Transformer makers who wind low-voltage coils from full-width foil need a two-foil coil winding machine. One operator should load it, wind, join the lead bars across the foil, cut the foil and hand the finished coil to the crane without moving it to another station. Both foils run together, with layer paper between turns and insulating strips along the edges. Turns must lie tight, also on coils with corners.

The machine works one or two shifts in a clean indoor hall at 10 to 35 °C. It arrives by lorry in sections. People work beside it while it turns, so moving parts need guards or monitored zones. We expect to build 8 a year. It is a mid-priced production machine: reliability and easy repair come before the lowest price, but special parts must earn their place.

| Item | Target or limit |
|---|---|
| Foil | two, copper or aluminium, 250–1,000 mm wide, to 2 mm thick |
| Foil rolls | to 3,000 kg and 1,000 mm diameter, bores 480–520 mm |
| Coil | to 800 mm diameter and 1,000 kg |
| Customer's mandrels | 1,500–1,850 mm long, bolted to T-slots 18 (ISO 299) |
| Winding | 20 rpm; 10 kN total foil pull at full width, less in proportion for narrow foil |
| Foil edges in the coil | within 1 mm, from rolls that wander 40 mm each way |
| Insulation | paper on 76 mm cores; edge strips 10–50 mm wide |
| Winding axis | 800–1,000 mm above the floor |
| Space | 9 × 5.2 m, 3.3 m high |
| Mass, empty | 15 t at most |
| Supplies | 400 V, three-phase, 50 Hz, 80 A; air at 7 bar |
| Air failure | no roll, clamp or raised tool may drop or let go |

The designer's answer:

**1. What the limits mean as loads**

- Foil pull on the largest coil: 10 kN × 0.4 m = 4 kN m at the spindle.
- Foil speed at 20 rpm: π × 0.8 m × 20/60 = 0.84 m/s.
- A full foil roll weighs 29.4 kN and must go on and off by crane.

**2. Two foil rolls in line, each on an overhung drum**

The decoilers stand one behind the other, 1,300 mm apart, and the rear foil passes over the front roll. Stacking them would shorten the machine. But it would put a 3 t roll's axis about 1.8 m up, on a carriage that still has to run out sideways for loading. In line, both axes stay 785 mm high.

Each drum is held at one end only, so a roll slides straight on. An outer bearing would relieve the shaft but would have to be opened for every roll. The shaft has to manage without it. Where it narrows to 120 mm, 29.4 kN × 515 mm = 15.2 kN m over a section modulus of 167 cm³ gives 91 MPa from the roll alone. It is 42CrMo4, with radii at its shoulders, and yields at about 550 MPa. Fatigue at the guide plate's keyed shrink seat, with the drum's own weight, has still to be worked out.

The whole decoiler runs on size 45 rails: 1,000 mm out for loading, and 50 mm each way to follow the foil's edge.

**3. Gripping a bore that varies by 40 mm**

Three nylon-padded segments ride on 1:4 ramps. A 125 mm draw moves each by 31 mm, which takes the drum from 473 to 527 mm. A 1:8 ramp would push harder but needs 250 mm of draw. Each ramp slides on a flat of a bronze pin, not on a line. A 1:4 ramp can slip back, so check valves hold the 18 kN cylinder.

**4. Foil pull comes from braked rollers, not from the rolls**

Braking a full roll would take 5 kN × 0.5 m = 2.5 kN m per foil, and that torque would have to halve as the roll empties. On a 220 mm roller the same pull takes 5 kN × 0.11 m = 0.55 kN m at any roll size. So each foil runs over a braked, polyurethane-covered roller with a 900 N m servo drive, and the drum's 1.1 kN m motor only keeps the foil taut.

An idle nip roller presses the foil on with two air cylinders, 9.4 kN together. That leaves a debt: 5 kN of pull needs a friction of 5/9.4 = 0.53, so the foil must arrive dry and clean. A felt cleaner stands before the upper nip; the lower foil has none and must come clean from its roll.

**5. Turning the coil and getting it out**

A 900 mm faceplate with T-slots sits on a geared slewing ring. Spaced spindle bearings would need a deep housing; the ring fits into the 125 mm between faceplate front and head plate. A 1,000 kg coil loads it with 9.81 kN × 1.065 m = 10.4 kN m, against a rated 160. The 22 kW gear motor gives 1,650 × 111/24 = 7.6 kN m before losses, at 120 × 24/111 = 26 rpm.

The tailstock slides 715 mm by handwheel, and its arm swings 90° out of the way. One that only slid would need about 0.8 m more bed in the operator's aisle before a coil could be drawn off.

**6. Tight turns**

Two pressing arms push rollers against the coil. Air drives them because it yields when a corner comes round. A roller on two screw jacks bends the foil backwards before it reaches the coil.

**7. Leads and cuts**

A square blade would need about 1,000 × 2 × 180 MPa = 360 kN for 2 mm copper. A 120 mm disc cuts at one point as it runs along a straight knife, with a 4 kN feed. Clamps hold the foil on both sides.

A TIG torch runs along the lead seam over a copper bar. One clamp bar holds the lead and one the foil. They are stainless steel with bare soles, because a soft pad would not stand the heat. Each sole is crowned by 0.25 mm to take up the bar's own bow. Their cylinders hang at the side plates, so the lead can pass on to the coil.

**8. Paper and edge strips**

Paper rolls ride on two trolleys that pull out 1,380 mm, clear of the stand, for the hoist. Strip reels ride on two feeders along an overhead beam, each reel with a spring brake.

**9. Frame and processes for eight machines a year**

Castings would need patterns for 8 or 16 pieces a year, so the frame is welded and then machined.

- **Base:** mainly 250 × 150 × 10 tube. In one piece it would measure 5.1 × 3.05 m, so it splits at a flanged joint. Eleven levelling wedges carry it, and a twelfth stands under the headstock.
- **Side plates:** 30 mm S355, plasma-cut. Ways and bores are machined with the two clamped as a pair, so the rollers lie parallel.
- **Shafts and axles:** turned, with the main bearing seats ground. On the drum shafts and nip axles each bearing comes from its own end to a shoulder.
- **Knives:** D2, hardened and ground.
- **Guards:** DC01 sheet, laser-cut and bent, which needs no tools of their own.
- **Tables:** phenolic laminate; **feeder frames:** aluminium profile.
- **Bought:** motors, cylinders, rails, ball screws, bearings, slewing ring, chuck, measuring rollers, sensors and switchgear.

**10. Order of assembly**

1. Weld and machine the base, join its halves and level it; set the trolleys on it.
2. Fit headstock, ring, motor and faceplate, then pressing arms and tailstock.
3. Fit decoiler rails, housings, shafts and drums.
4. Stand the far side plate, fit the cross members and most rollers to it, then close with the near plate.
5. Add outside drives, cylinders, chains and the bending roller.
6. Add beam, feeders, guards, cabinet, cables and hoses.

**11. Check against the brief**

- **Volume, 8 a year:** met; no piece needs its own mould or pattern.
- **Foil width:** met, drums and foil clamps are 1,020 mm long and the rollers longer. But the edge sensors see only 415–565 mm from the centre line, so foil under about 830 mm must run along the drive side, which loads the rollers off centre.
- **2 mm foil, cutting and welding:** to be tested. Torch travel is 1,030 mm.
- **Foil rolls:** met. The drum spans 473–527 mm, and a full roll clears the open hold-down arm by almost 50 mm.
- **Coil:** met. The lowered bending roller stays 464 mm from the axis.
- **Mandrels:** met, 1,365–2,080 mm from faceplate to jaw tips.
- **20 rpm:** met. The braked rollers reach 95 rpm, or 1.09 m/s.
- **10 kN pull:** the drives hold 2 × 900/0.11 = 16.4 kN; the grip in the nips is to be tested. If a foil slips, its nip needs larger cylinders, and the lower foil a cleaner too.
- **Edges within 1 mm:** to be tested; the 40 mm wander is met with 50.
- **Paper cores:** met; the shaft is 74 mm, and its lugs press into the 76 mm core.
- **Edge strips:** met. The feeder roller's middle groove is turned 52 mm wide, as one of 40 mm would shut out the widest strips; the outer ones keep over 60.
- **Axis height:** met, 895 mm.
- **Space:** met, 7.8 × 4.6 × 3.0 m with the panel arm forward. Swung outward, the arm needs at most 2.17 + 1.33 + 1.22 + 0.32 = 5.04 m of the 5.2 m width.
- **Mass:** estimated at 13 t; to be weighed.
- **Supplies:** missed in part. For the machine itself the air is met, used at 6 bar. Of the 80 A, the spindle motor takes about 42 A while the foil rollers only brake; the other drives' currents must still be added up. The welding source stands apart and needs its own feed. Nothing winds during welding, so it must instead share the 80 A, interlocked with the spindle; its current has to be worked out, and from that its breaker, contactor and socket in the cabinet.
- **Air failure:** met. Drums, nips, foil clamps, weld clamps and pressing arms have holding valves. Without any, the torch, cleaner felt and paper dancer could sink up to 75, 20 and 45 mm, and the hold-down arms might let go of a roll's outer turn. So torch, felt and hold-down arms have check valves in their ports. The dancer must move both ways, so its regulator has a stop valve that the supply air holds open and that shuts when it fails.
- **Tight turns, also at corners:** to be tested.
- **Guarding:** the winding place stays open for access and relies on laser scanners; to be tested. From 2.8 m behind the axis, the first one's 4 m reach ends 0.8 m in front of a full coil, within an arm's length. The second scanner watches only the shear's way on the drive side, so a third, on the headstock under the faceplate, watches the front. Even at the end of the longest mandrel it reaches √(4² − 1.88²) − 0.25 = 3.28 m in front of a full coil; its field follows from the stopping time. The turning foil rolls are open at the rear and on the drive side, where no scanner covers them; they need a fence there.
- **Price:** not costed; the parts list must be priced before release.
- **Lorry:** met; the larger half of the base, 2.48 × 3.05 m, fits a 2.55 m wide vehicle.
- **10 to 35 °C, two shifts:** not shown; the cabinet's heat and the lives of bearings, ball screws and roller covers have to be worked out.
- **One operator:** the coil stays at one station until the crane takes it; whether one person manages all steps is to be tested.

I also accept that the front foil is threaded by hand, as is the rear one from the cleaner on, and that running the tailstock its full way takes about 120 turns of the wheel. While foil is threaded, the nips close and turn only under a two-hand control: the top and bottom buttons of the rear station, 260 mm apart and so too far for one hand, must be held together. Each still needs a collar that keeps an elbow off, or one arm could hold both and leave the other hand free. Whether the nips stop before a hand can get from there to them is to be tested.

The model that follows doesn't yet have the welding source's feed, the fence round the foil rolls or the collars of the two-hand buttons. It can't be released without them.

design.py (build123d, millimetres) builds the pieces and their assembly, and ends with product, the parts list, where each made piece names the folder of its shop programs. Its other words: bodies: what moves as one, the first standing still; joins: how the copies of a body hold; joints: a tree, each at 0 in the pose drawn; stops: copies that meet at the end of a range; loops: pins that close a linkage; couples: gears, screws, belts and cables; springs: their two ends; cables: drawn only; order: each copy with the way it comes from, and how far; show: about six seconds of the product at work; yearly: how many are made in a year; spec: the ratings, loads, sizes and flows of such a product; drives: what moves each axis; tools: tool points with their payload. Part 1 of 9:

FILE: design.py
"""Two-foil winding machine for transformer coils, for foil to 1000 mm wide.

x runs from the winding axis back to the decoilers, y from the foil's centre line to the drive side, z up from the floor.
In turn: sizes, features, pieces, fitting (places, screws, joints and order, module by module), cables and hoses, parts list, assembly, product.
"""
import math
from contextlib import contextmanager

from build123d import *


def both(half):
    return -half, half


def spoke(radius, angle, centre=(0, 0)):
    return centre[0] + radius * math.cos(math.radians(angle)), centre[1] + radius * math.sin(math.radians(angle))


def rect(us, vs, radius=0):
    return [(us[0], vs[0], radius), (us[1], vs[0], radius), (us[1], vs[1], radius), (us[0], vs[1], radius)]


def circle_of(diameter, count, start=0, centre=(0, 0)):
    return [spoke(diameter / 2, start + 360 * k / count, centre) for k in range(count)]


def slope_of(line):
    return math.degrees(math.atan2(line[1][1] - line[0][1], line[1][0] - line[0][0]))


def corners_of(width, height, centre=(0, 0)):
    return [(centre[0] + i * width / 2, centre[1] + j * height / 2) for i in SIDES for j in SIDES]


# --- Directions and stock sizes
UP, DOWN, FRONT, REAR, NEAR, FAR = (0, 0, 1), (0, 0, -1), (-1, 0, 0), (1, 0, 0), (0, -1, 0), (0, 1, 0)
SIDES = (-1, 1)  # operator's side, drive side
CUT = Mode.SUBTRACT
PITCH = {4: 0.7, 5: 0.8, 6: 1, 8: 1.25, 10: 1.5, 12: 1.75, 16: 2, 20: 2.5, 24: 3}  # ISO 261 coarse
CLEARANCE = {4: 4.5, 5: 5.5, 6: 6.6, 8: 9, 10: 11, 12: 13.5, 16: 17.5, 20: 22}  # ISO 273 medium
SOCKET_HEAD = {4: (7, 3), 5: (8.5, 4), 6: (10, 5), 8: (13, 6), 10: (16, 8), 12: (18, 10), 16: (24, 14), 20: (30, 17)}  # ISO 4762: head, key
COUNTERBORE = {4: 8, 5: 10, 6: 11, 8: 15, 10: 18, 12: 20, 16: 26, 20: 33}
HEXAGON_HEAD = {16: (24, 10), 20: (30, 12.5)}  # ISO 4017: flats, height
FLAT_DEPTH, SET_SCREW_D = 1.5, 6  # on the shaft ends that drive a pulley or coupling
SHOULDER_SCREW = (6, 11, 8, 13, 5.5)  # ISO 7379: thread and its length, shoulder, head and its height
SCREW_LENGTHS = {5: (16, 50), 6: (20, 30), 8: (20, 40, 80), 10: (30,), 12: (35,), 16: (50, 90)}
ISO_LENGTHS = (10, 12, 16, *range(20, 70, 5), *range(70, 130, 10))
RAIL = {20: (20, 17.5, 60, 5, 8.5), 30: (28, 26, 80, 8, 12), 45: (45, 38, 105, 12, 17)}  # ISO 12090: width, height, pitch, screw, counterbore depth
RUNNER = {20: (30, 44, 77, 36, 32, 5), 30: (45, 60, 97, 40, 40, 8), 45: (60, 86, 139, 60, 60, 10)}  # height, width, length, holes along and across, screw
RUNNER_SCREW = {20: (12, 6), 30: (20, 10), 45: (30, 17)}  # length of the screws, and depth of the threads in the bought blocks
RUNNER_BRAKE_L = 30
AIR_CYLINDER = {80: (94, 128, 43, 45, 34, 25, 46), 125: (140, 160, 50, 60, 45, 32, 65)}  # ISO 15552: square, body less stroke, cap, collar and its height, rod, stand-out
PRESS_FIT, SHRINK_FIT, BEARING_FIT, LIGHT_FIT = 0.04, 0.09, 0.02, 0.012
RUNNING_PLAY = 0.06
RELIEF = 0.5  # off a shaft where a pressed piece passes to its seat
H7, F7 = 0.02, -0.04  # the bore of a bought bush once it is pressed in, and the journal that runs in it
DOWEL_D, DOWEL_L, THUMB_SCREW_L, BUFFER_D, BUFFER_L = 16, 50, 30, 30, 20
SLOTTED_NUT_T, BUSH_HALF = 6, 14.8
BELT_TAKE_UP = 2.5  # each way, in the slots of a motor's screws
SERVO_PILOT, SERVO_BOLT_CIRCLE = 70, 90  # the 80 flange of the feed motors
KEYS = {30: (8, 7, 4), 40: (12, 8, 5), 45: (14, 9, 5.5), 50: (14, 9, 5.5), 100: (28, 16, 10), 130: (18, 11, 7)}  # DIN 6885 keys by shaft: width, height, depth of the seat
SWITCH_D, SWITCH_L = 18, 85  # barrel sensors to IEC 60947-5-2
SCREW_D, SCREW_LEAD, SCREW_JOURNAL, SCREW_HEIGHT = 25, 10, 20, 30  # the ball screws and their supports

# --- Materials and finishes
S235, S355, C45, CRMO, SHEET = "mild steel S235", "structural steel S355", "steel C45", "alloy steel 42CrMo4", "steel DC01"
ALU, PROFILE, BRONZE, STEEL, IRON = "aluminium 6061-T6", "aluminium 6063-T6", "bronze CuSn12", "bearing steel", "cast iron"
GREY, DARK, BLACK, ORANGE, WHITE = "#6c6e7c paint", "#3e4048 paint", "#222326 paint", "#f59350 paint", "#eceaea paint"
MAUVE, STONE, BLUE, NAVY, TEAL, OLIVE = "#a66c8e paint", "#8b8889 paint", "#4f83bd paint", "#3a4678 paint", "#6c9ca4 paint", "#8f8f68 paint"
GREEN, CREAM, LILAC, SLATE, RED, YELLOW = "#5c9c88 paint", "#dcdcaa paint", "#a9abd6 paint", "#454e52 paint", "#c01414 paint", "#e6c23c paint"
BRIGHT, CHROME, ANODISED, SILVER = "zinc steel", "chrome", "anodised aluminium", "#b9bcbe paint"

# --- Base and front bed
AXIS_Z = 895  # winding axis over the floor
TUBE_W, TUBE_H, TUBE_WALL = 250, 150, 10
BASE_TOP = 170
BASE_Z = BASE_TOP - TUBE_H / 2
BED_X, BED_TOP = 905, 950
BED_FRONT, BED_REAR = BED_X - TUBE_W / 2, BED_X + TUBE_W / 2
NEAR_TUBE_Y = -595
FAR_TUBE_Y, MIDDLE_TUBE_Y = 1275, -250
BASE_INSIDE = (NEAR_TUBE_Y + TUBE_W / 2, FAR_TUBE_Y - TUBE_W / 2)
BASE_FAR = FAR_TUBE_Y + TUBE_W / 2
BED_LOWER_END, BED_UPPER_END = -1650, -1440
BED_COLUMN_X, BED_COLUMN_YS = 960, (-1275, 125, 1275)
BED_COLUMN_FACE = BED_COLUMN_YS[0] - TUBE_W / 2
SPLIT_X, FLANGE_T, BASE_END = 3060, 30, 5655  # the base parts for transport
FOOT_SIZE, FOOT_H, FOOT_OFFSET, FOOT_BOLT_OFFSET = 200, 100, 37, -8
BED_FEET, FRONT_FEET, REAR_FEET = (-1510, -210, 820), (2612,), (3612, 4486, 5360)
HAND_HOLE_D, HAND_HOLE_XS, PLUG_Y = 100, (3165, 3400), -1360
DECOILER_XS, DECOILER_GAUGE = (3915, 5215), 780
DECOILER_RAIL_L, DECOILER_RAIL_Y, DECOILER_PAD_T = 2000, 310, 15
BED_RAIL_ZS, BED_RAIL_L, BED_RAIL_Y, BED_PAD_T = (125, 905), 2350, -250, 8
BED_SLIDE_X = BED_FRONT - BED_PAD_T - RUNNER[45][0]  # back of what slides on the bed
TREAD_X, TREAD_W, TREAD_YS = sum(DECOILER_XS) / 2, 450, (-520, 1200)
POST_X, POST_Y, POST_ZS = 630, 1150, (60, 1000)
WEDGE_POCKET_TOP, VENT_D = FOOT_H + 1 - BASE_Z, 8

# --- Headstock and control arm
FACE_Y, FACE_D, FACE_T, FACE_BOLT_CIRCLE = 975, 900, 45, 815
HEAD_Y, HEAD_T, HEAD_R, HEAD_BOTTOM, HEAD_BACK = 1100, 30, 505, FOOT_H, 1420
HEAD_TOP = AXIS_Z + HEAD_R
HEAD_WALL_XS, HEAD_WALL_NEAR, HEAD_RIB_XS = (530, POST_X - 50), 925, (-100, -70)
HEAD_RIB = [(HEAD_BACK, 1275), (1315, HEAD_TOP, 20)]
HEAD_GUSSET_ZS = (215, 1240)
RING_RACE, RING_H, RING_BORE, RING_BOLT_CIRCLE = 760, 70, 660, 705
GEAR_MODULE, RING_TEETH, PINION_TEETH, PINION_ANGLE = 8, 111, 24, -56
PINION_OFFSET = GEAR_MODULE * (RING_TEETH + PINION_TEETH) / 2
PINION = spoke(PINION_OFFSET, PINION_ANGLE, (0, AXIS_Z))
PINION_Y, PINION_W, PINION_L, PINION_RECESS, PINION_BORE, BACKLASH = 1026, 68, 94, 22, 70, 0.4
PINION_KEY_W, PINION_KEY_TOP = 20, 39.9  # DIN 6885
T_SLOT = [(-9, 0), (9, 0), (9, 18), (15, 18), (15, 30), (-15, 30), (-15, 18), (-9, 18)]  # size 18 to ISO 299
MAIN_MOTOR_RISE = 345
GUARD_Y, GUARD_R, GUARD_LOBE_R, GUARD_T = 1020, 500, 160, 2
GUARD_SCREWS = [spoke(480, 138), spoke(480, 29), spoke(588, 13)]
ARM_Y, ARM_ZS, ARM_PIVOTS = 1330, (625, 800), (-542, -1070, -1765)
SCREEN_X, SCREEN_W, SCREEN_ZS = -137, 575, (1061, 1488)  # its face, from the last pivot
SCREEN_STOP, SCREEN_MOUNT_Z, ELBOW_R = (250, 1100), 1250, 55
PANE_HALF, PANE_ZS, PANE_ROOM = SCREEN_W / 2 - 19, (1146, 1469), 1.5

# --- Tailstock
TAIL_CARRIAGE_T, TAIL_CARRIAGE_YS, TAIL_RUNNER_YS, TAIL_TRAVEL = 40, (-1435, -1030), (-1245, -1100), (-15, 700)
TAIL_FRONT = BED_SLIDE_X - TAIL_CARRIAGE_T
TAIL_Y, TAIL_T = -1325, 40  # outer face of the swinging arm
TAIL_ARM = [(0, AXIS_Z, 145), (172, 525, 40), (238, 462, -40), (298, 330, 20), (452, 145, 20), (585, 125, 0), (585, 940, 0)]
HINGE_X, HINGE_PIN_D, HINGE_ZS, HINGE_LUG_H, KNUCKLE_H = 625, 30, (215, 827), 100, 50
HINGE_FLOAT = 3  # the arm rests on its lowest knuckle, and the others leave room for the welds' scatter
KNUCKLE_GAPS = ((0.1, HINGE_FLOAT), (HINGE_FLOAT, HINGE_FLOAT))  # under and over each lug
LOCK = (378, 441)
LOCK_BITE = 24
TAIL_HOUSING_L, TAIL_BEARING = 122, (80, 140, 28)
LEAD_SCREW, LEAD_NUT_Y, LEAD_PITCH = (810, 668), -1120, 6
HANDWHEEL_Y, HANDWHEEL_D, HANDWHEEL_TURN = -1465, 210, 8
HANDWHEEL_FLATS = 17
LEAD_FLANGE_D, LEAD_FLANGE_T, LEAD_BOLT_CIRCLE = 80, 12, 66
LEAD_FLOAT = 5  # the screw is located at the handwheel, and floats in its far bracket
TAIL_SWITCH, SWITCH_ROLLER, SWITCH_ROLLER_D = (BED_COLUMN_X - 15, 320), (-110, -17), 26
TAIL_DOG_Y = BED_COLUMN_FACE + SWITCH_ROLLER[1] + SWITCH_ROLLER_D / 2 - TAIL_TRAVEL[0]
SCALE_TICKS = range(-250, 251, 10)

# --- Pressing arms
PRESS_YS, PRESS_TRAVEL = (353, 738), 650
PRESS_FRONT = BED_SLIDE_X - 25
PRESS_PIVOT, PRESS_EYE, PRESS_FOOT, ROCKER_PIVOT = (737, 715), (545, 670), (593, 104), (240, 150)
PRESS_ROLLERS, PRESS_ROLLER_D, PRESS_ROLLER_YS = ((140, 207), (292, 257)), 115, (15, 183)
PRESS_ARM_T, PRESS_CYLINDER_Y, PRESS_STROKE, PRESS_SWING = 50, 105, 160, 45
PRESS_FORK, PRESS_FORK_END = rect(both(10.2), (80, 230)), 323  # takes the rocker
ROCKER_SWING, ROCKER_STOP = 12, (50, -16)  # a pin at this radius and angle ends the swing
ROLLER_SEAT_D, ROLLER_SEAT_L, ROLLER_RELIEF_D = 28, 80, 30  # of the covered rollers, each side of their axle's journal
PRESS_CYLINDER_FACE = 370  # from its rear pin

# --- Decoilers, from the drum's centre line
DRUM_Z, DRUM_YS, DRUM_RS, SEGMENT_HALF_ANGLE = 785, (-505, 515), (193, 208, 245), 45  # shell inside, pad inside, pad outside
SEGMENT_TURNS = (60, 180, 300)
RIB_T, RIB_FOOT, RIB_TOP = 50, 100, DRUM_RS[0]
SEGMENT_SCREW_YS, PAD_SCREW_YS, SHELL_SCREW_SEAT, PAD_SCREW_SEAT = range(-445, 456, 100), (-475, 490), DRUM_RS[1] - 2, DRUM_RS[1] + 8
SPIDER_YS, SPIDER_PIN_R, RAMP, DRAW = (-230, 300), 143, 4, (-50, 75)  # ramps of 1 in 4 open the drum from 473 to 527
WEDGE_PIN_D, WEDGE_PIN_FLAT, RAMP_PLAY, SPIDER_R = 30, 5, 0.08, 170  # each ramp slides on a flat 28 x 50 of a bronze pin
RAMP_ANGLE = math.degrees(math.atan(1 / RAMP))
ROLL_KG, COIL_KG = 3000, 1000  # the heaviest foil roll and coil
DRUM_SHAFT_D, DRUM_BEARING, DRUM_SHAFT_YS = 120, (140, 210, 53), (-222, 1250)  # 23028 to ISO 15
GUIDE_PLATE_BORE, DRUM_BELLY_D, DRUM_FILLET, DRUM_NUT_T = 130, 156, 2, 24
GUIDE_PLATE_YS = (535, 565)
GUIDE_PLATE_HOLES = [spoke(170, 90 + turn + side) for turn in SEGMENT_TURNS for side in both(25)]  # hold it on the mill
DRUM_KEY_YS = {100: (1060, 1220), GUIDE_PLATE_BORE: (GUIDE_PLATE_YS[0] + 1, GUIDE_PLATE_YS[1] - 4)}  # by seat: gear unit and guide plate
RIB_NECK = 34  # runs in the guide plate
WEDGE_SLEEVE_YS, WEDGE_SLEEVE_D, WEDGE_SLEEVE_WALL, SPIDER_T = (-300, 340), 146, 11, 50
WEDGE_BUSH_D, WEDGE_BUSH_L = 130, 60
WEDGE_BUSH_YS = (-175, WEDGE_SLEEVE_YS[1] - WEDGE_BUSH_L)  # each goes in from its own end, to a shoulder
CAP_THREAD, CAP_THREAD_L, CAP_THREAD_DEPTH, CAP_RELIEF_W = 135, 18, 24, 4.15  # M135 x 2
DRAW_PISTON_Y = 70.5 - DRAW[0]  # from the end of the drum shaft
DRAW_BORE_END = DRAW_PISTON_Y + 30.5 + DRAW[1]
DRAW_FLATS, DRAW_FLAT_YS = 36, (WEDGE_SLEEVE_YS[0] - 3, WEDGE_SLEEVE_YS[0] + 30)
HOUSING_YS, HOUSING_T, HOUSING_SLEEVE_D, HOUSING_SLEEVE_BORE = (590, 1000), 25, 250, 194
HOUSING_ROOF = [(430, DRUM_Z, 10), (175, 1120, 10), (-175, 1120, 10), (-430, DRUM_Z, 10)]
SADDLE_Z, SADDLE_T = BASE_TOP + DECOILER_PAD_T + RUNNER[45][0], 25
SADDLE_TOP = SADDLE_Z + SADDLE_T
SADDLE_RUNNER_YS, DECOILER_TRAVEL = (690, 1080), (-1000, 50)  # out to take a roll, and 50 each way for the foil's edge
SHIFT_SCREW, SHIFT_SUPPORT_YS, SHIFT_NUT_Y = (105, BASE_TOP + SCREW_HEIGHT), (-510, 1280), 700
INTERLEAF, INTERLEAF_D, INTERLEAF_DISC_Y = (-495, 355), 49, -450
HOLD_PIVOT, HOLD_ROLLER, HOLD_ROLLER_D, HOLD_ROLLER_YS, HOLD_SWING = (407, 320), (614, 798), 95, (15, 150), 35
HOLD_END_D, HOLD_FLATS, HOLD_CRANK = 38, 32, (340, 40)  # the arm is cranked round a full roll
HOLD_BUSH_YS = (50, 90)
INTERLEAF_MOTOR_Y, INTERLEAF_END_D, INTERLEAF_WAY_D = HOUSING_YS[0] + 225, 45, 72  # the second bearing stands just before the motor
INTERLEAF_KEY_YS, PAPER_SLOT = (INTERLEAF_MOTOR_Y + 10, INTERLEAF_MOTOR_Y + 90), rect(both(2), (-550, 520), 1.9)
ROLLER_BEARING = (50, 80, 16)
HOLD_ARM_L, HOLD_BRACKET_T = math.dist(HOLD_PIVOT, HOLD_ROLLER), 55
DRAG_X, DRAG_W, DRAG_T, DRAG_R, DRAG_YS = -150, 119, 35, 100, (490, 615, 1090)  # drag chain: its bend, fixed end and moving end
DRAG_Z = SADDLE_Z - 1 - DRAG_T / 2 - DRAG_R

# --- Stand
INSIDE, PLATE_T = 655, 30  # inner faces of the side plates, each way from the foil's centre line
OUTSIDE = INSIDE + PLATE_T
NOSE_ROLLER = (440, 1420)
STAND_TOP, STAND_SADDLE, STAND_CREST, STAND_FRONT, STAND_SOLE = 2512, 1905, 2180, 222, 990
PLATE_OUTLINE = [
    (345, 2060, 30), (STAND_FRONT, 2130, 10), (STAND_FRONT, STAND_TOP, 20), (1020, STAND_TOP, 40), (1627, STAND_SADDLE, 100), (2530, STAND_SADDLE, 200),
    (2805, STAND_CREST, 40), (3150, STAND_CREST, 50), (3480, 1603, 30), (4735, 1603, 65), (4620, 1263, 15), (4505, 1263, 20), (4505, 1393, 40), (3420, 1393, 20),
    (3420, 1000, 50), (3015, 610, 100), (3015, BASE_TOP), (2250, BASE_TOP), (2250, 840, 150), (1550, 1245, 40), (1150, 1245, 40), (1150, 1060, 20), (1080, STAND_SOLE),
    (785, STAND_SOLE), (700, 1040, 30), (700, 1195, 30), (385, 1338, 40), (342, 1400, 85), (350, 1475, 85), (425, 1525, 90), (505, 1505, 90), (545, 1440, 20),
    (620, 1440, 5), (620, 1405, 10), (695, 1405, 10), (695, 1450, 5), (1105, 1450, 20), (1105, 1635, 20), (745, 1635, 40)]
NEAR_THROAT = [(745, 1775, 20), (540, 1775, 30), (540, 1940, 20), (465, 1940, 20), (430, 1775, 30), (285, 1775, 15)]
FAR_THROAT = [(745, 1955), (681, 1955), (681, 2111), (579, 2111), (579, 1990), (440, 1990, 20), (390, 1775, 20), (285, 1775, 15)]  # the shear parks through it
PLATE_WINDOWS = [
    [(900, 1760, 30), (1215, 1760, 30), (1215, 1880, 40), (1320, 1890, 25), (1320, 2035, 25), (1220, 2035, 25), (1220, 2208, 25), (900, 2208, 30)],
    [(1400, 1650, 10), (1420, 1570, 10), (1455, 1625, 30), (1530, 1635, 20), (1530, 1757, 15), (1400, 1757, 15)],
    [(1980, 1300, 20), (2062, 1275, 20), (2100, 1362, 15), (2358, 1298, 50), (2400, 1470, 45), (2040, 1470, 40)],
    rect((1810, 1930), (1450, 1660), 30), rect((1995, 2235), (1590, 1760), 45), rect((2365, 2720), (665, 880), 45), rect((2365, 2720), (335, 565), 45),
    *[rect((x, x + 65), (2385, STAND_TOP - PLATE_T), 15) for x in (252, 350)]]  # sling holes, with a web of one thickness
LOWER_SLOPE = 15  # the lower foil climbs to the table
CROSS_TUBES, CROSS_BOLTS, CROSS_FLANGE_T = [(862, 2412, 0), (1783, 1732, 0), (2337, 1732, 0), (1810, 1213, LOWER_SLOPE), (2826, 2017, 0)], 104, 15
SILL_XS, SILL_BOLT_XS, SILL_BOLT_Z = (2265, 3000), range(2335, 2936, 150), 207
PAPER_BARS = ((760, 1147), (820, 1100))
ARM_BRACES = {"tie": (spoke(160, math.degrees(math.atan2(1603 - STAND_CREST, 3480 - 3150)), (3150, STAND_CREST)), (4320, 1603)), "strut": ((3420, 1095), (3718, 1393))}  # where they meet the near plate's edges
APRON_XS, APRON_Z = (575, 1060), 1062
ACCESSORY_HOLES = [*[(x, z) for x in (855, 895) for z in range(1665, 1741, 25)], *[(x, z) for x in (1950, 1990) for z in range(1450, 1501, 25)], (725, 1205), (825, 1205),
                   *[(x, 1500) for x in (3465, 3885, 4305)], (4400, 1445), (2390, 1190), (2380, 1150), (390, 1885), (1300, 1810), (1490, 1585), (1640, 1585), (720, 1065), (900, 1100)]
FAR_ACCESSORY_HOLES = [(2890, 2160), (2930, 2160), (2835, 2125), (2630, 1925), (2595, 1905), (2535, 1855)]  # in the far plate's inner face

# --- Foil path
ROLLER_HALF, ROLLER_BORE, HUB_L, AXLE_D = 520, 160, 40, 40
NOSE_D, BRIDLE_D, BRIDLE_CORE_D, BRIDLE_SHAFT_D = 200, 220, 190, 50
TABLE_Z = NOSE_ROLLER[1] + NOSE_D / 2
BRIDLES = {"upper": (3035, 1385, 0, 505), "lower": (2550, 1075, LOWER_SLOPE, 605)}  # braked roller, lean, height of the nip cylinders
BRIDLE_KEY_YS = (OUTSIDE + 20, OUTSIDE + 100)
NIP_GAP, NIP_LIFT, NIP_BLOCK, NIP_AXLE_D = 15, 10, 70, ROLLER_BEARING[0]
NIP_LINK_BORE, NIP_BLOCK_BORE, NIP_END_D, NIP_LINK_T = 48, 45, 40, 40  # each seat is smaller than the one behind it
OVERTRAVEL = 5  # the stroke that a cylinder has left when it meets its work
NIP_RISE = BRIDLE_D + NIP_GAP
NIP_CYLINDER = (204, 110, 230)
NIP_LINK_YS = [y - NIP_CYLINDER[1] / 2 for y in (-OUTSIDE, INSIDE)]  # both cylinders lie on the operator's side of their plates
NIP_PORTS, CHECK_VALVE_D, CHECK_VALVE_L = [(-60, z) for z in (10, NIP_CYLINDER[2] - 10)], 18, 25  # a check valve in each port, which only pressure at the other port opens
MEASURING_ROLLERS, MEASURING_D, MEASURING_AXLE_D = ((1643, 1745), (1493, 1420)), 110, 50
# The upper foil runs under two guide rollers and over the measuring roller between them, the lower one over two and under its own
GUIDE_D, GUIDE_AXLE_D = 90, 40
GUIDE_ROLLERS = ((1545, 1570), (1760, 1560), (1345, TABLE_Z + 1 - GUIDE_D / 2), (1612, 1395), (3310, 1110), (4555, 1312))
TABLE_END = GUIDE_ROLLERS[2][0] - GUIDE_D / 2 - 5
TABLE_HALF, TABLE_T, TABLE_BAR = 560, 20, 40
FOIL_TABLE_XS, BEARER_PITCH, FIRST_BEARERS = (-35, 790), 440, {"upper": -1065, "lower": -900}  # from the first bearer, and that from the braked roller
CLEANER_X, CLEANER_ZS, CLEANER_GAP, CLEANER_CYLINDER_Y = 3172, (1440, 1680), 20, 350
DANCER, DANCER_DROP, DANCER_RAIL_XS, DANCER_RAIL_L = (1295, 1363), 45, (-85, 75), 230
CHAIN_Y, CHAIN_R, CHAIN_T, CHAIN_W = 642, 34.5, 12, 17  # 08B to ISO 606, over its plates and pins, on 20 teeth
SPROCKET_KEY_Y, MOTOR_KEY_Y, THREADING_KEY_L = CHAIN_Y - 7, -OUTSIDE - 95, 36
THREADING_KEY_YS = [(y - THREADING_KEY_L / 2, y + THREADING_KEY_L / 2) for y in (MOTOR_KEY_Y, *both(SPROCKET_KEY_Y))]
CHAIN_DRIVE, CHAIN_END = (3240, 997), (4656.5, 1490)  # 318 links
CHAIN_CORNERS = [(CHAIN_DRIVE[0], CHAIN_END[1]), (CHAIN_DRIVE[0] + 2 * CHAIN_R + CHAIN_T, CHAIN_END[1] - 2 * CHAIN_R - CHAIN_T)]
CHAIN_ZS = [CHAIN_END[1] + s * (CHAIN_R + CHAIN_T / 2) for s in SIDES]
CHAIN_PITCH, CHAIN_PIN_D, CHAIN_PIN_L = 12.7, 4.45, 12  # two outer links have extended pins, which stand in the bar's shoe
CHAIN_PIN_XS = [CHAIN_PITCH * k for k in (-2.5, -1.5, 1.5, 2.5)]
TAKE_UP, TAKE_UP_SCREW_XS, TAKE_UP_STOP_X, TAKE_UP_T, TAKE_UP_GRIP = (-5, 15), (-75, -130), -220, 45, 15  # the idler's slide takes up more than two links
THREADING_BAR_D, SPROCKET_W = 30, 24
CHAIN_GUIDE_XS, THREADING_X, THREADING_TRAVEL, SHOE_L = (3400, 4590), 4455, (-1000, 80), 80
FOIL_SLIT, FOIL_SLIT_END = rect(both(ROLLER_HALF), both(1.6), 1.5), 4  # takes the foil's end
SENSOR_POST_X, EDGE_SENSOR_ZS, EDGE_SCREW_Z, EDGE_REACH = 4455, (1220, 1335), 1298, 32  # it looks up at the foil from so far below
FRONT_EDGE = (2750, 1183)  # the front foil passes its edge sensor close to the nip, where the roll's size hardly lifts it

# --- Counter-bending roller; its slide leans back, and its sizes run along and across the slide from the roller's axis
BEND_ROLLER, BEND_D, BEND_LEAN, BEND_TRAVEL = (200, 1412), 180, 14, 450
BEND_SPIGOT_D = 35  # the axle's shoulders stand between the arms
BEND_RAIL_X, BEND_RAIL_ZS, BEND_RUNNER_ZS = 12, (400, 1070), (455, 560)
BEND_ARM_TOP, BEND_GROOVE_W, BEND_SHOULDER = 700, RUNNER[30][1] + 0.1, 5  # the runners lie in a groove, whose shoulders take the foil's side pull
BEND_ARM_YS, BEND_RAMP_ZS = (INSIDE - RUNNER[30][0] - 55, INSIDE - RUNNER[30][0]), (170, 230)
JACK_X, JACK_Y, JACK_OFFSET, JACK_Z, JACK_DECK_ZS, BEND_BAR_ZS = -28, 480, 50, 900, (770, 800), (112, 162)

# --- Clamps and shear
SHEAR_X, SHEAR_BEAM_ZS, SHEAR_BEAM_END = 630, (1960, 2110), 1340
SHEAR_Y, SHEAR_TRAVEL, SHEAR_SCREW_Z, SHEAR_MOTOR_Z = 1210, 1720, 1850, 2270
SHEAR_RAIL_YS, SHEAR_PULLEY_R, SHEAR_BELT_Y = (-630, 1355), 36, 1400
SHEAR_LEAD = 25  # a steep lead keeps the long screw under its whirling speed
SHEAR_RUNNER_Y, SHEAR_SADDLE_T = 65, 15  # two runners, each way from the knife
SHEAR_SADDLE_Z = SHEAR_BEAM_ZS[0] - RUNNER[30][0] - SHEAR_SADDLE_T
SHEAR_SADDLE_YS = (-SHEAR_RUNNER_Y - 35, SHEAR_BEAM_END - SHEAR_Y - 1)  # parked, its end stands 3 from the home switch
SHEAR_BUFFER, SHEAR_MOTOR_SCREWS = (26, SHEAR_SADDLE_Z - 1), corners_of(81, 81, (0, SHEAR_MOTOR_Z))
SHEAR_GUARD_X, SHEAR_GUARD_YS, SHEAR_GUARD_ZS, SHEAR_GUARD_T = -50, (1078, 1432), (1488, 2090), 3
SHEAR_HOOD, SHEAR_HOOD_YS = [(0, SHEAR_SCREW_Z, 47), (15, SHEAR_MOTOR_Z, 62)], (1382, SHEAR_GUARD_YS[1] + SHEAR_GUARD_T)  # round both pulleys
SHEAR_HOME_Z = SHEAR_SADDLE_Z + 7
SHEAR_BEARING, SHEAR_SHOULDER = (SCREW_JOURNAL, 47, 20.6), 4  # in the disc knife, and at each end of the screw
KNIFE_D, KNIFE_OVERLAP, KNIFE_GAP, KNIFE_LEAD_IN = 120, 2, 0.05, (1, 30)
KNIFE_SHOULDER, KNIFE_ARM_XS = 3, (28, 62)  # from the disc's cutting face
KNIFE_COVER_X, KNIFE_COVER_GAP, KNIFE_COVER_SCREWS = -12, 6, [(y, 80) for y in both(15)]  # no finger passes between it and the table
KNIFE_TRAY_X, KNIFE_TRAY_YS, KNIFE_TRAY_H, KNIFE_TRAY_RELIEF = 85, (1120, 1300), 90, 8  # folded from the guard, under and round the parked knife
CLAMP_OFFSET, CLAMP_T, CLAMP_LIFT = 65 + RUNNER[20][0], 20, 240  # inner faces, from the shear's line
CLAMP_HALF, CLAMP_RAIL_Y, CLAMP_RAIL_ZS, CLAMP_FOOT_T = 510, 310, (1580, 2190), 12
CLAMP_CYLINDER_Y, CLAMP_STROKE, CLAMP_PIN_Z, CLAMP_BRIDGE_Z = 465, 250, 1652, 2410
CLAMP_SWITCH = (AIR_CYLINDER[80][0] / 2, AIR_CYLINDER[80][0] / 4, -310)  # on its cylinder
BRACKET_T, BRACKET_H, BRACKET_TIP, BRACKET_SCREW_ZS = 50, 130, 430, (CLAMP_BRIDGE_Z - 110, CLAMP_BRIDGE_Z - 30)  # between the cylinders, under each end of the bridge
WEB_ZS, WEB_SCREW_ZS, WEB_DOWEL = (1320, TABLE_Z - 40), (1340, 1380), (16, 1360)

# --- Lead welder
WELD_X, WELD_HALF, WELD_CLAMP_GAP, TABLE_LEAF_XS = 1000, 548, 20, (85, 252)
WELD_CLAMP_X, WELD_CLAMP_Y, WELD_CLAMP_Z = 40, 605, 1660  # the cylinders hang over the throat, so that nothing crosses the way of a lead to the coil
WELD_BAR_W, WELD_BAR_H, WELD_BAR_CROWN = 50, 85, 0.25  # the bare sole is crowned by the bar's bow, so the whole seam is pressed
WELD_BAR_Z, WELD_BAR_HALF = TABLE_Z + WELD_CLAMP_GAP, WELD_CLAMP_Y + 20
WELD_CYLINDER_W, WELD_CYLINDER_H, WELD_FLANGE_EAR = 76, 50 + WELD_CLAMP_GAP + OVERTRAVEL, 20
WELDER_BEAM, WELDER_RAIL_L, WELDER_Y, WELDER_TRAVEL, TORCH_STROKE = (1380, 1905), 1240, -490, (-50, 980), 75
TORCH_Y, TORCH_SLIT, TORCH_ARM_ZS = 25, 3, (1755, 1775)  # from the carriage
WELDER_CHAIN, WELDER_CHAIN_W, WELDER_CHAIN_R, WELDER_CHAIN_YS = (1486, 1880), 91, 180, (-420, 130, WELDER_Y + 100)
WELDER_SCREW = (WELDER_BEAM[0], WELDER_BEAM[1] + 75 + SCREW_HEIGHT)
WELDER_FACE, WELDER_SUPPORT_Y = WELDER_BEAM[0] - 50 - RUNNER[20][0] - 15, 580

# --- Paper trolleys
TROLLEY_XS, TROLLEY_GAUGE, TROLLEY_YS, TROLLEY_PULL = {"front": 1505, "rear": 2030}, 310, (-690, 620), 1380  # the whole roll comes out under the hoist
TROLLEY_TAIL = 1240  # channel and rails run on under the cabinet
TROLLEY_RUNNER_YS, TROLLEY_PAD_T = (-640, MIDDLE_TUBE_Y), 20
TROLLEY_Z, TROLLEY_W, TROLLEY_T = BASE_TOP + TROLLEY_PAD_T + RUNNER[30][0], 400, 15
TROLLEY_FLOOR, TROLLEY_INNER = TROLLEY_Z + TROLLEY_T, TROLLEY_W / 2 - TROLLEY_T
TROLLEY_CHAIN_W, TROLLEY_CHAIN_YS, TROLLEY_CHAIN_Z = 44, (-760, -60, -TROLLEY_YS[1]), BASE_TOP + 3 + DRAG_T / 2 + DRAG_R  # turned end for end
TROLLEY_GAP_X = sum(TROLLEY_XS.values()) / 2
TROLLEY_CHAIN_XS = {which: TROLLEY_GAP_X + s * (TROLLEY_CHAIN_W / 2 + 1) for which, s in zip(TROLLEY_XS, SIDES)}
TROLLEY_TOPS = {
    "front": [(1700, 360), (1700, 790, 80), (1425, 1005, 30), (1168, 1005, 20), (1168, 480, 20), (1300, 360)],
    "rear": [(2238, 360), (2238, 832, 140), (1547, 1232, 40), (1165, 1232, 30), (1165, 1017, 10), (1432, 1017, 30), (1712, 797, 90), (1712, 710, 10), (1815, 710, 10), (1815, 360)]}
PAPER_SHAFTS, PAPER_CORE_D = {"front": (1490, 720), "rear": (2020, 640)}, 76
DRIVER_D, DRIVER_YS, DRIVER_SQUARE = 70, (35, 75), 30  # the pocket that turns a paper shaft, from the outside of its wall
CRADLE_HALF, CRADLE_T, CRADLE_SEAT = 42, 25, (47, 16)  # takes the bearing at the shaft's other end
FEED_ROLLER_D, FEED_BUSH_D = 70, 72  # the roller goes in through the bush's seat
FEED_JOURNAL, FEED_FLAT_YS = 20, (TROLLEY_YS[0] - 35, TROLLEY_YS[0] - 8)
PAPER_BELTS = {which: (driven, spoke(centres, angle, driven)) for which, driven, centres, angle in (("front", PAPER_SHAFTS["front"], 248, -69), ("rear", (1245, 1150), 152, -23))}  # for 90 and 66 teeth
PAPER_MOTOR_SCREWS = {which: circle_of(62, 4, slope_of(wheels) + 45, wheels[1]) for which, wheels in PAPER_BELTS.items()}
PAPER_MOTOR_SUNK = 7
TROLLEY_GUARDS = {"front": (rect((1394, 1628), (435, 821), 18), 80), "rear": ([(1175, 1028, 18), (1495, 1028, 18), (1375, 1228, 25), (1175, 1228, 18)], 45)}
TROLLEY_GUARD_SCREWS = {"front": ((1412, 803), (1610, 803), (1412, 453)), "rear": ((1225, 1080), (1365, 1180), (1450, 1050))}
TROLLEY_HANDLES = {"front": [(1285, 972)], "rear": [(1595, 1040), (2015, 705)]}

# --- Overhead beam and edge strip feeders; a feeder's y runs from its main frame toward its reels
BEAM_T, BEAM_YS, BEAM_ZS, BEAM_RAIL_ZS = 30, (-2165, 2045), (2140, 2312), (2159, 2294)
BEAM_FACE = STAND_FRONT - BEAM_T
BEAM_RAIL_L = BEAM_YS[1] - BEAM_YS[0] - 20
BRACE_X, BRACE_Y, BRACE_Z, BEAM_BRACKET_Z = 625, 1950, 2200, 2260
FEEDER_YS, FEEDER_TRAVEL = (1060, 1640), 2700
FEEDER_PLATE_X = BEAM_FACE - RUNNER[30][0] - 15
FEEDER_OUTER, FEEDER_INNER, FEEDER_TOP = 400, -240, 2475
FEEDER_XS = (FEEDER_PLATE_X - 20 - FEEDER_OUTER, FEEDER_PLATE_X - 20)  # front and rear posts
FEEDER_FEET = (1838, 1950)  # lower ends of the front and rear posts
REEL, REEL_D, REEL_W, SHELF_ZS, SHELF_T = (-90, 205), 400, 35, (1988, 2098, 2208), 10
REEL_SEAT, HUB_TOP, HUB_FLOOR, LINING_T, DOG_Y, REEL_PIN_D = 10, 48, 20, 2, 15, 22  # over the shelf; a reel 50 wide lifts off under the next one
BRAKE_SPRING, BRAKE_WASHER_T = (2.5, 30, 16, 26), 1.5  # wire, outside, fitted and free length: 96 N and 2.4 N m
BRAKE_NUT_Y = HUB_FLOOR + BRAKE_WASHER_T + BRAKE_SPRING[2]
TURN_BAR_D, TURN_BAR_L, GAUGE_PLATE_Z = 40, 210, 1925
MITRE_PLAY = 0.02  # between the diagonal and the top bars
STRIP_ROLLER, STRIP_JOURNAL, STRIP_PLAY, STRIP_CHEEK_Y = (FEEDER_XS[0] - 40, 1800), 12, 0.2, 108

# --- Guards, controls and cabinet
SIDE_GUARD, SIDE_GUARD_DEPTH = [(2415, 945, 18), (2925, 945, 30), (3215, 1225, 30), (3215, 1945, 45), (2695, 1945, 30), (2415, 1665, 30)], 120
SIDE_GUARD_SCREWS = [(2845, 1925), (3185, 1898), (2575, 1798), (2503, 1519), (2845, 1519), (3185, 1358), (2983, 1159), (2452, 979), (2784, 979)]
HOOD, HOOD_FAR = [(2260, 900), (2260, 1615, 4), (2825, STAND_CREST, 4), (3140, STAND_CREST, 4), (3190, 2090, 4), (3190, 900)], 1370
HOOD_TABS = [(2260, 950, 0), (2865, STAND_CREST, -90), (3190, 950, 180)]
HOOD_SEAMS, HOOD_HOLE_Y = [(2595, 1950), (2905, STAND_CREST)], 1060
FRONT_STOP, SIDE_STOP, REAR_STOP = (178, -5), (-100, -12), (10, 165)
SCANNER = (2775, 335)
FAR_SCANNER = (880, 1200)  # watches the shear's way on the drive side
HEAD_SCANNER = (-150, 300)  # watches the front, from under the faceplate
PLINTH_W, PLINTH_H, DECK_T = 120, 200, 20
PLINTH_Y = TROLLEY_TAIL + BUFFER_L + PLINTH_W / 2
CABINET_XS, CABINET_YS, CABINET_ZS = (1450, 2250), (900, BASE_FAR), (BASE_TOP + PLINTH_H + DECK_T, 1590)
CABINET_X, PANEL_Y, DIN_ZS = sum(CABINET_XS) / 2, CABINET_YS[0] + 25, (485, 645)
CABINET_SCREWS, DOOR_STUD = corners_of(600, 240, (CABINET_X, 1225)), (CABINET_XS[0] + 70, CABINET_YS[1], 600)
DRIVE_SIZES = {"Spindle inverter": (220, 380, 240), "Small inverter rack": (240, 220, 170), "Servo rack": (680, 320, 260)}  # width, height, depth
RAIL_DEVICE_SIZES = {
    "Main isolator": (70, 100, 80), "Circuit breakers": (198, 90, 78), "Safety contactor": (55, 115, 130),
    "Control supply": (90, 125, 130), "Controller": (330, 100, 90), "Terminal row": (300, 100, 55)}
ISOLATOR_X, FAN, FAN_CUT_OUT, FAN_DEPTH = -280, (1070, 560), 177, 60
WELDING_SOCKETS = [(CABINET_XS[0] - 20, CABINET_YS[0] + y, 1050) for y in (80, 160)]  # return and torch, for a source that stands apart
TORCH_COUPLINGS = [(CABINET_XS[0] - 20, CABINET_YS[0] + y, 1050) for y in (200, 220, 240)]  # argon, water in and water out
DOOR_SWITCH, PEDAL_SOCKET = (CABINET_XS[1] - 45, CABINET_YS[1] - 40, 1040), (CABINET_YS[0] + 120, 850)

# --- Air, cables and their ways
AIR_UNIT, VALVE_ZS, VALVE_PITCH = (2560, 615), (650, 830), 14
VALVE_XS = [CROSS_TUBES[4][0] + VALVE_PITCH * k for k in range(-3, 6)]
VALVE_PORT_YS = [OUTSIDE + 27 + 13 * k for k in range(4)]
INPUT_X, INPUT_Y, INPUT_ZS = VALVE_XS[-1] + 40, OUTSIDE + 66, range(690, 791, 25)
DUCT_XS, DUCT_YS, DUCT_Z, DUCT_H, RISER_FOOT = (1340, 3110), (OUTSIDE + 16, OUTSIDE + 116), 1825, 80, 900
DUCT_SCREWS = [(1370, DUCT_Z), (3080, DUCT_Z), (VALVE_XS[3] + VALVE_PITCH / 2, RISER_FOOT + 30)]
FAR_DUCT, REAR_DUCT, REAR_DUCT_OUTLETS = (1145, 2322), (3820, 1630), (3400, 4330)
DUCTS = {  # by side: middle, lean, length, width and depth, screws, outlets
    -1: [((1322, 2180), 45, (860, 80, 60), (400, 0), []), ((2070, 1785), 0, (360, 80, 60), (160, 0), []), ((2772, 748), 90, (390, 40, 40), (160, 0), [])],
    1: [(FAR_DUCT, 45, (570, 80, 120), (200, 0), [((0, 40), rect(xs, (-116, -4))) for xs in ((-270, -150), (150, 270))]),
        (REAR_DUCT, 0, (1180, 120, 60), (500, 45), [(both(60), rect((x - REAR_DUCT[0], x - REAR_DUCT[0] + 60), (-54, -6), 5)) for x in REAR_DUCT_OUTLETS])]}
BED_DUCT_X, BED_DUCT_Y, BED_DUCT_Z, COLUMN_WAY_Y = BED_COLUMN_X - 80, -200, 300, BED_COLUMN_YS[0] + 60
BED_DUCT_OUTLETS = (TAIL_CARRIAGE_YS[1] + TAIL_TRAVEL[1] / 2, *[y - PRESS_TRAVEL / 2 for y in PRESS_YS])
TRAY_XS, TRAY_YS, TRAY_ZS = (640, DECOILER_XS[1] + 100), (BASE_FAR + 15, BASE_FAR + 215), (102, 155)
TRAY_SCREWS = [(x, 135) for x in (1150, 2950, 4950)]
CROSS_WAY_D, CROSS_WAY_Y = 60, 590
TORCH_LINE_Z = 2180
PLUG_LEAD, LINE_HOLE_D = 65, 16
LINE_BEND, LOOP_BEND = 4, 100  # fixed bends in diameters, moving ones in mm
MAINS, SPINDLE_POWER, LINK, MOTOR, WELDING = [(d, "black rubber") for d in (30, 22, 14, 10, 18)]
BRIDLE_POWER, SERVO_POWER, FEEDBACK, EARTH = (16, "#d8741c plastic"), (10, "#d8741c plastic"), (8, "#3c7c48 plastic"), (8, "#9cb428 plastic")
CONTROL, SIGNAL, HOSE, AIR_MAIN = (10, "#55585e plastic"), (6, "#55585e plastic"), (8, "#3c5474 plastic"), (12, "#3c5474 plastic")
WIRE_LINER = (5, "white plastic")
SERVO_LEADS = ((SERVO_POWER, -13), (FEEDBACK, 13))  # and their plugs' places

# --- The show
COIL_TURN, COIL_D = -360, 300
FOIL_WHEELS = {  # what the foil and the paper turn, with its diameter and sense
    "drum 1": 500, "drum 2": 500, "upper brake roller": BRIDLE_D, "lower brake roller": BRIDLE_D, "upper nip roller": -BRIDLE_D, "lower nip roller": -BRIDLE_D,
    "interleaf shaft 1": 175, "interleaf shaft 2": 175, "front paper shaft": 300, "rear paper shaft": 300, "paper feed roller": FEED_ROLLER_D, "spindle": COIL_D}


# --- Features. A sketch across x has the coordinates (y, z), across y (x, z), across z (x, y).
def on(axis, level, spots):
    """Sketch points as points in space."""
    k = "xyz".index(axis)
    return [(*spot[:k], level, *spot[k:]) for spot in spots]


def closed(runs):
    """A face bounded by points and three-point arcs, with straight lines between them."""
    edges = [Edge.make_three_point_arc(*run) for run in runs if len(run) == 3]
    edges += [Edge.make_line(a[-1], b[0]) for a, b in zip(runs, runs[1:] + runs[:1]) if (Vector(a[-1]) - Vector(b[0])).length > 1e-5]
    return Face(Wire.combine(edges)[0])


def rounded(corners):
    """A polygon; a third number rounds that corner."""
    spots, runs = [Vector(c[:2]) for c in corners], []
    for k, (corner, spot) in enumerate(zip(corners, spots)):
        if len(corner) == 2 or not corner[2]:
            runs.append([spot])
            continue
        a, b = (spots[k - 1] - spot).normalized(), (spots[(k + 1) % len(spots)] - spot).normalized()
        half = math.acos(a.dot(b)) / 2
        back = corner[2] / math.tan(half)
        runs.append([spot + a * back, spot + (a + b).normalized() * corner[2] * (1 / math.sin(half) - 1), spot + b * back])
    return closed(runs)


def wrapped(circles):
    """The outline that runs anticlockwise round circles (u, v, radius); a negative radius is hollow, 0 a corner."""
    normals = [math.degrees(math.atan2(b[1] - a[1], b[0] - a[0]) - math.acos((a[2] - b[2]) / math.dist(a[:2], b[:2]))) for a, b in zip(circles, circles[1:] + circles[:1])]
    runs = []
    for k, (u, v, r) in enumerate(circles):
        sweep = (normals[k] - normals[k - 1]) % 360 - 360 * (r < 0)
        runs.append([spoke(r, normals[k - 1] + sweep * f, (u, v)) for f in (0, 0.5, 1)] if r else [(u, v)])
    return closed(runs)


def sector(inner, outer, half_angle):
    return closed([[spoke(outer, 90 + a * half_angle) for a in (-1, 0, 1)], [spoke(inner, 90 + a * half_angle) for a in (1, 0, -1)]])


def gear(module, teeth, first):
    """Involute teeth of 20 degrees, the first one at that angle."""
    pitch = module * teeth / 2
    base, root, tip = pitch * math.cos(math.radians(20)), pitch - 1.25 * module, pitch + module

    def half(r):
        involute = [math.tan(a) - a for a in (math.radians(20), math.acos(min(base / r, 1)))]
        return math.degrees((math.pi * module / 2 - BACKLASH) / (2 * pitch) + involute[0] - involute[1])

    foot, blend = max(root, base), root + 0.35 * module
    hobbed = {root: 0.36, root + 0.1 * module: 0.16, blend: 0.03} if root < base else {}  # what the hob leaves at a pinion's roots, in modules
    flank = [list(hobbed)] * bool(hobbed) + [[a, (a + b) / 2, b] for a, b in ((foot, pitch), (pitch, tip))]
    return closed([[spoke(r, first + 360 * k / teeth + s * (half(r) + math.degrees(hobbed.get(r, 0) * module / r))) for r in run[::-s]] for k in range(teeth) for s in SIDES for run in flank[::-s]])


def prism(axis, span, *outlines, mode=Mode.ADD):
    """Extrudes sketches along an axis, from one level to the other."""
    plane, way = {"x": (Plane.YZ, REAR), "y": (Plane.XZ, FAR), "z": (Plane.XY, UP)}[axis]
    start = Pos(Vector(way) * min(span)) * plane.location
    extrude([(o if isinstance(o, Face) else rounded(o)).moved(start) for o in outlines], amount=abs(span[1] - span[0]), dir=way, mode=mode)


def disc(axis, span, diameter, *centres, mode=Mode.ADD):
    prism(axis, span, *[Face(Wire.make_circle(diameter / 2, Plane((*c, 0)))) for c in centres or [(0, 0)]], mode=mode)


def bore(axis, span, diameter, *centres):
    disc(axis, span, diameter, *centres, mode=CUT)


def block(xs, ys, zs, mode=Mode.ADD):
    prism("z", zs, rect(xs, ys), mode=mode)


def turned(*profile, mode=Mode.ADD):
    """Revolves (diameter, y) points about the y axis; a third number rounds that corner."""
    revolve(rounded([(p[0] / 2, *p[1:]) for p in profile]), Axis.Y, mode=mode)


def shaft(start, *steps, lead=1):
    """A stepped shaft along y from start, each step (diameter, end), with a lead-in at both ends."""
    profile, y = [(0, start), (steps[0][0] - 2 * lead, start)], start + lead
    for diameter, end in steps:
        profile, y = profile + [(diameter, y), (diameter, end)], end
    turned(*profile[:-1], (diameter, y - lead), (diameter - 2 * lead, y), (0, y))


def sleeve(span, outside, inside):
    turned((inside, span[0]), (outside, span[0]), (outside, span[1]), (inside, span[1]))


def key_outline(diameter, span, tight=0):
    half = KEYS[diameter][0] / 2 + tight / 2
    return rect(both(half), span, half - 0.1)


def key_floor(diameter):
    return diameter / 2 - KEYS[diameter][2]


def parallel_key(diameter, span):
    """A key as it lies in the top of a shaft along y."""
    prism("z", (key_floor(diameter), key_floor(diameter) + KEYS[diameter][1]), key_outline(diameter, span, BEARING_FIT))


def key_seat(diameter, *spans):
    prism("z", (key_floor(diameter), diameter), *[key_outline(diameter, span) for span in spans], mode=CUT)


def keyway_top(diameter):
    return key_floor(diameter) + KEYS[diameter][1] + 0.3


def keyway(diameter, span):
    block(both(KEYS[diameter][0] / 2 + BEARING_FIT), span, (0, keyway_top(diameter)), CUT)


def beside_flats(across, diameter):
    """What two flats take off a shaft, and add to its hub."""
    return [rect((s * across / 2, s * (diameter / 2 + 1)), both(diameter / 3)) for s in SIDES]

def flat(span, diameter):
    block(both(diameter / 2), span, (diameter / 2 - FLAT_DEPTH, diameter), CUT)


def set_screw(y, diameter, outside):
    """In a bought hub, drawn down on the flat of its shaft."""
    foot = diameter / 2 - FLAT_DEPTH
    disc("z", (foot, diameter / 2 + 1), SET_SCREW_D - 2, (0, y))
    bore("z", (foot + 8, outside / 2), SET_SCREW_D, (0, y))
    prism("z", (foot + 5, foot + 8), circle_of(3.5, 6, 0, (0, y)), mode=CUT)


def grease_nipple(axis, face, way, spot):
    """DIN 71412"""
    prism(axis, (face - way, face + 8 * way), circle_of(7, 6, 0, spot))


def barrel_switch():
    """Its sensing face lies on y = 0 and looks toward +y."""
    disc("y", (10 - SWITCH_L, 0), SWITCH_D)
    disc("y", (-SWITCH_L, 10 - SWITCH_L), 12)  # plug


def box_tube(axis, span, width, height, wall):
    """Hollow section to EN 10219."""
    prism(axis, span, rect(both(width / 2), both(height / 2), 2 * wall))
    prism(axis, span, rect(both(width / 2 - wall), both(height / 2 - wall), wall), mode=CUT)


def slotted_profile(axis, span, width=40, height=40):
    """Aluminium profile of the 40 series."""
    prism(axis, span, rect(both(width / 2), both(height / 2), 4))
    slots = [rect((u - 4, u + 4), (s * height / 2, s * (height / 2 - 5))) for u in range(20 - width // 2, width // 2, 40) for s in SIDES]
    slots += [rect((s * width / 2, s * (width / 2 - 5)), (v - 4, v + 4)) for v in range(20 - height // 2, height // 2, 40) for s in SIDES]
    prism(axis, span, *slots, mode=CUT)


def folded(path, thickness):
    """The section of a bent sheet: the path is one face, (u, v, inside radius), and the metal lies to its left."""
    spots, one, other = [Vector(p[:2]) for p in path], [], []
    ways = [(b - a).normalized() for a, b in zip(spots, spots[1:])]
    for k, (point, spot) in enumerate(zip(path, spots)):
        a, b = ways[max(k - 1, 0)], ways[min(k, len(ways) - 1)]
        shifted = spot + Vector(-(a + b).Y, (a + b).X) * thickness / (1 + a.dot(b))
        turn, inside = a.cross(b).Z, point[2] if len(point) > 2 else thickness
        one.append((spot.X, spot.Y, (inside + thickness * (turn > 0)) * (abs(turn) > 1e-6)))
        other.append((shifted.X, shifted.Y, (inside + thickness * (turn < 0)) * (abs(turn) > 1e-6)))
    return one + other[::-1]


def rim(outline, thickness):
    """A strip bent round the inside of an anticlockwise outline, with its seam in the middle of the last side."""
    a, b = Vector(outline[-1][:2]), Vector(outline[0][:2])
    ends = [(a + b) / 2 + (b - a).normalized() * s * 0.25 for s in (1, -1)]
    return folded([(ends[0].X, ends[0].Y), *[(u, v, r - thickness) for u, v, r in outline], (ends[1].X, ends[1].Y)], thickness)


def belt(span, wheels, thickness):
    prism("y", span, wrapped([(u, v, r + thickness * (r > 0)) for u, v, r in wheels]))
    prism("y", span, wrapped([(u, v, r - thickness * (r < 0)) for u, v, r in wheels]), mode=CUT)


def rail_holes(size, length):
    pitch = RAIL[size][2]
    count = int((length - size) // pitch) + 1
    return [(k - (count - 1) / 2) * pitch for k in range(count)]


def rail_section(size, play=0):
    w, h = RAIL[size][0] / 2 + play, RAIL[size][1]
    side = [(w, 0), (w, h * 0.45), (w - size / 8, h * 0.58), (w - size / 8, h * 0.68), (w, h * 0.8), (w, h + play)]
    return side + [(-u, v) for u, v in side[::-1]]


def profile_rail(size, length):
    """Along x about its middle, seated on z = 0."""
    _, height, _, m, sunk = RAIL[size]
    spots = [(x, 0) for x in rail_holes(size, length)]
    prism("x", both(length / 2), rail_section(size))
    bore("z", (0, height), CLEARANCE[m], *spots)
    bore("z", (height - sunk, height), COUNTERBORE[m], *spots)


def runner_block(size):
    height, width, length = RUNNER[size][:3]
    block(both(length * 0.36), both(width / 2), (size / 5, height))
    block(both(length / 2), both(width / 2 - 1), (size / 5, height - 2))  # end caps with wipers
    grease_nipple("y", 1 - width / 2, -1, (length * 0.43, height * 0.6))
    prism("x", both(length / 2), rail_section(size, 0.1), mode=CUT)


def runner_brake(size):
    """A clamping element at a runner's end: a lever closes it on the rail, or springs do and air opens it."""
    height, width, length = RUNNER[size][:3]
    span = (-length / 2 - RUNNER_BRAKE_L, -length / 2)
    block(span, both(width / 2 - 3), (size / 5, height - 2))
    prism("x", span, rail_section(size, 0.1), mode=CUT)


def bearing_ring(inside, outside, width, outer):
    race, track = (inside + share * (outside - inside) for share in (0.32, 0.7))
    disc("z", (0, width), outside + LIGHT_FIT if outer else race)
    disc("z", (width / 4 - 0.05 * outer, width * 3 / 4 + 0.05 * outer), track + 0.1 * outer, mode=CUT if outer else Mode.ADD)
    bore("z", (0, width), race + 0.1 if outer else inside)


def cylinder_body(size, stroke):
    """Front face on z = 0, the rod toward +z."""
    square, length, cap, collar, high, rod, _ = AIR_CYLINDER[size]
    half, back = square / 2, -length - stroke
    for span in ((0, -cap), (back, back + cap)):
        prism("z", span, rect(both(half), both(half), square / 10))
    prism("z", (-cap, back + cap), rect(both(half - 1.5), both(half - 1.5), square / 8))
    flutes = [[(u - 9, s * half), (u - 4, s * (half - 7)), (u + 4, s * (half - 7)), (u + 9, s * half)] for u in both(square / 4) for s in SIDES]
    prism("z", (-cap, back + cap), *flutes, *[[p[::-1] for p in flute] for flute in flutes], mode=CUT)
    disc("z", (0, high), collar)
    disc("x", (-half - 10, -half), 24, (0, -cap / 2), (0, back + cap / 2))  # flow controls in the ports
    bore("z", (-cap, back + cap), size)
    bore("z", (high, -cap), rod + 0.2)


def cylinder_port(size, stroke, rear):
    """The middle of the elbow in the front or the rear cap."""
    square, length, cap = AIR_CYLINDER[size][:3]
    return -square / 2 - 5, 0, cap / 2 - length - stroke if rear else -cap / 2


def cylinder_rod(size, stroke):
    """Piston and rod, drawn in."""
    _, length, cap, _, _, rod, out = AIR_CYLINDER[size]
    disc("z", (cap - length - stroke + 0.1, -cap - stroke - 0.1), size - 0.2)
    disc("z", (-cap - stroke - 1, out), rod)


def servo_case(span, square):
    """A servo motor's housing along y, with its encoder cap and plugs at the span's second end."""
    way = math.copysign(1, span[1] - span[0])
    prism("y", (span[0], span[1] - way * square / 4), rect(both(square / 2), both(square / 2), square / 3))
    disc("y", span, square * 0.8)
    disc("z", (0, square / 2 + 20), 22, *[(x, span[1] - way * square / 2) for x in both(13)])


def servo_plug(x, end, square):
    return x, end - square / 2, square / 2 + 20


def ball_nut():
    """A flanged nut to DIN 69051."""
    disc("y", (0, 50), 39.95)
    prism("y", (-10, 0), rect(both(31), both(24), 12))
    bore("y", (-10, 50), SCREW_D + 0.1)
    grease_nipple("x", 31, 1, (-5, 8))


def motor_slots(span, sunk, m, spots, angle):
    """Sunk slots, along which a motor is pushed to tighten its belt"""
    for levels, width in ((span, CLEARANCE[m]), (sunk, COUNTERBORE[m])):
        prism("y", levels, *[wrapped([(*spoke(r, angle, spot), width / 2) for r in both(BELT_TAKE_UP)]) for spot in spots], mode=CUT)
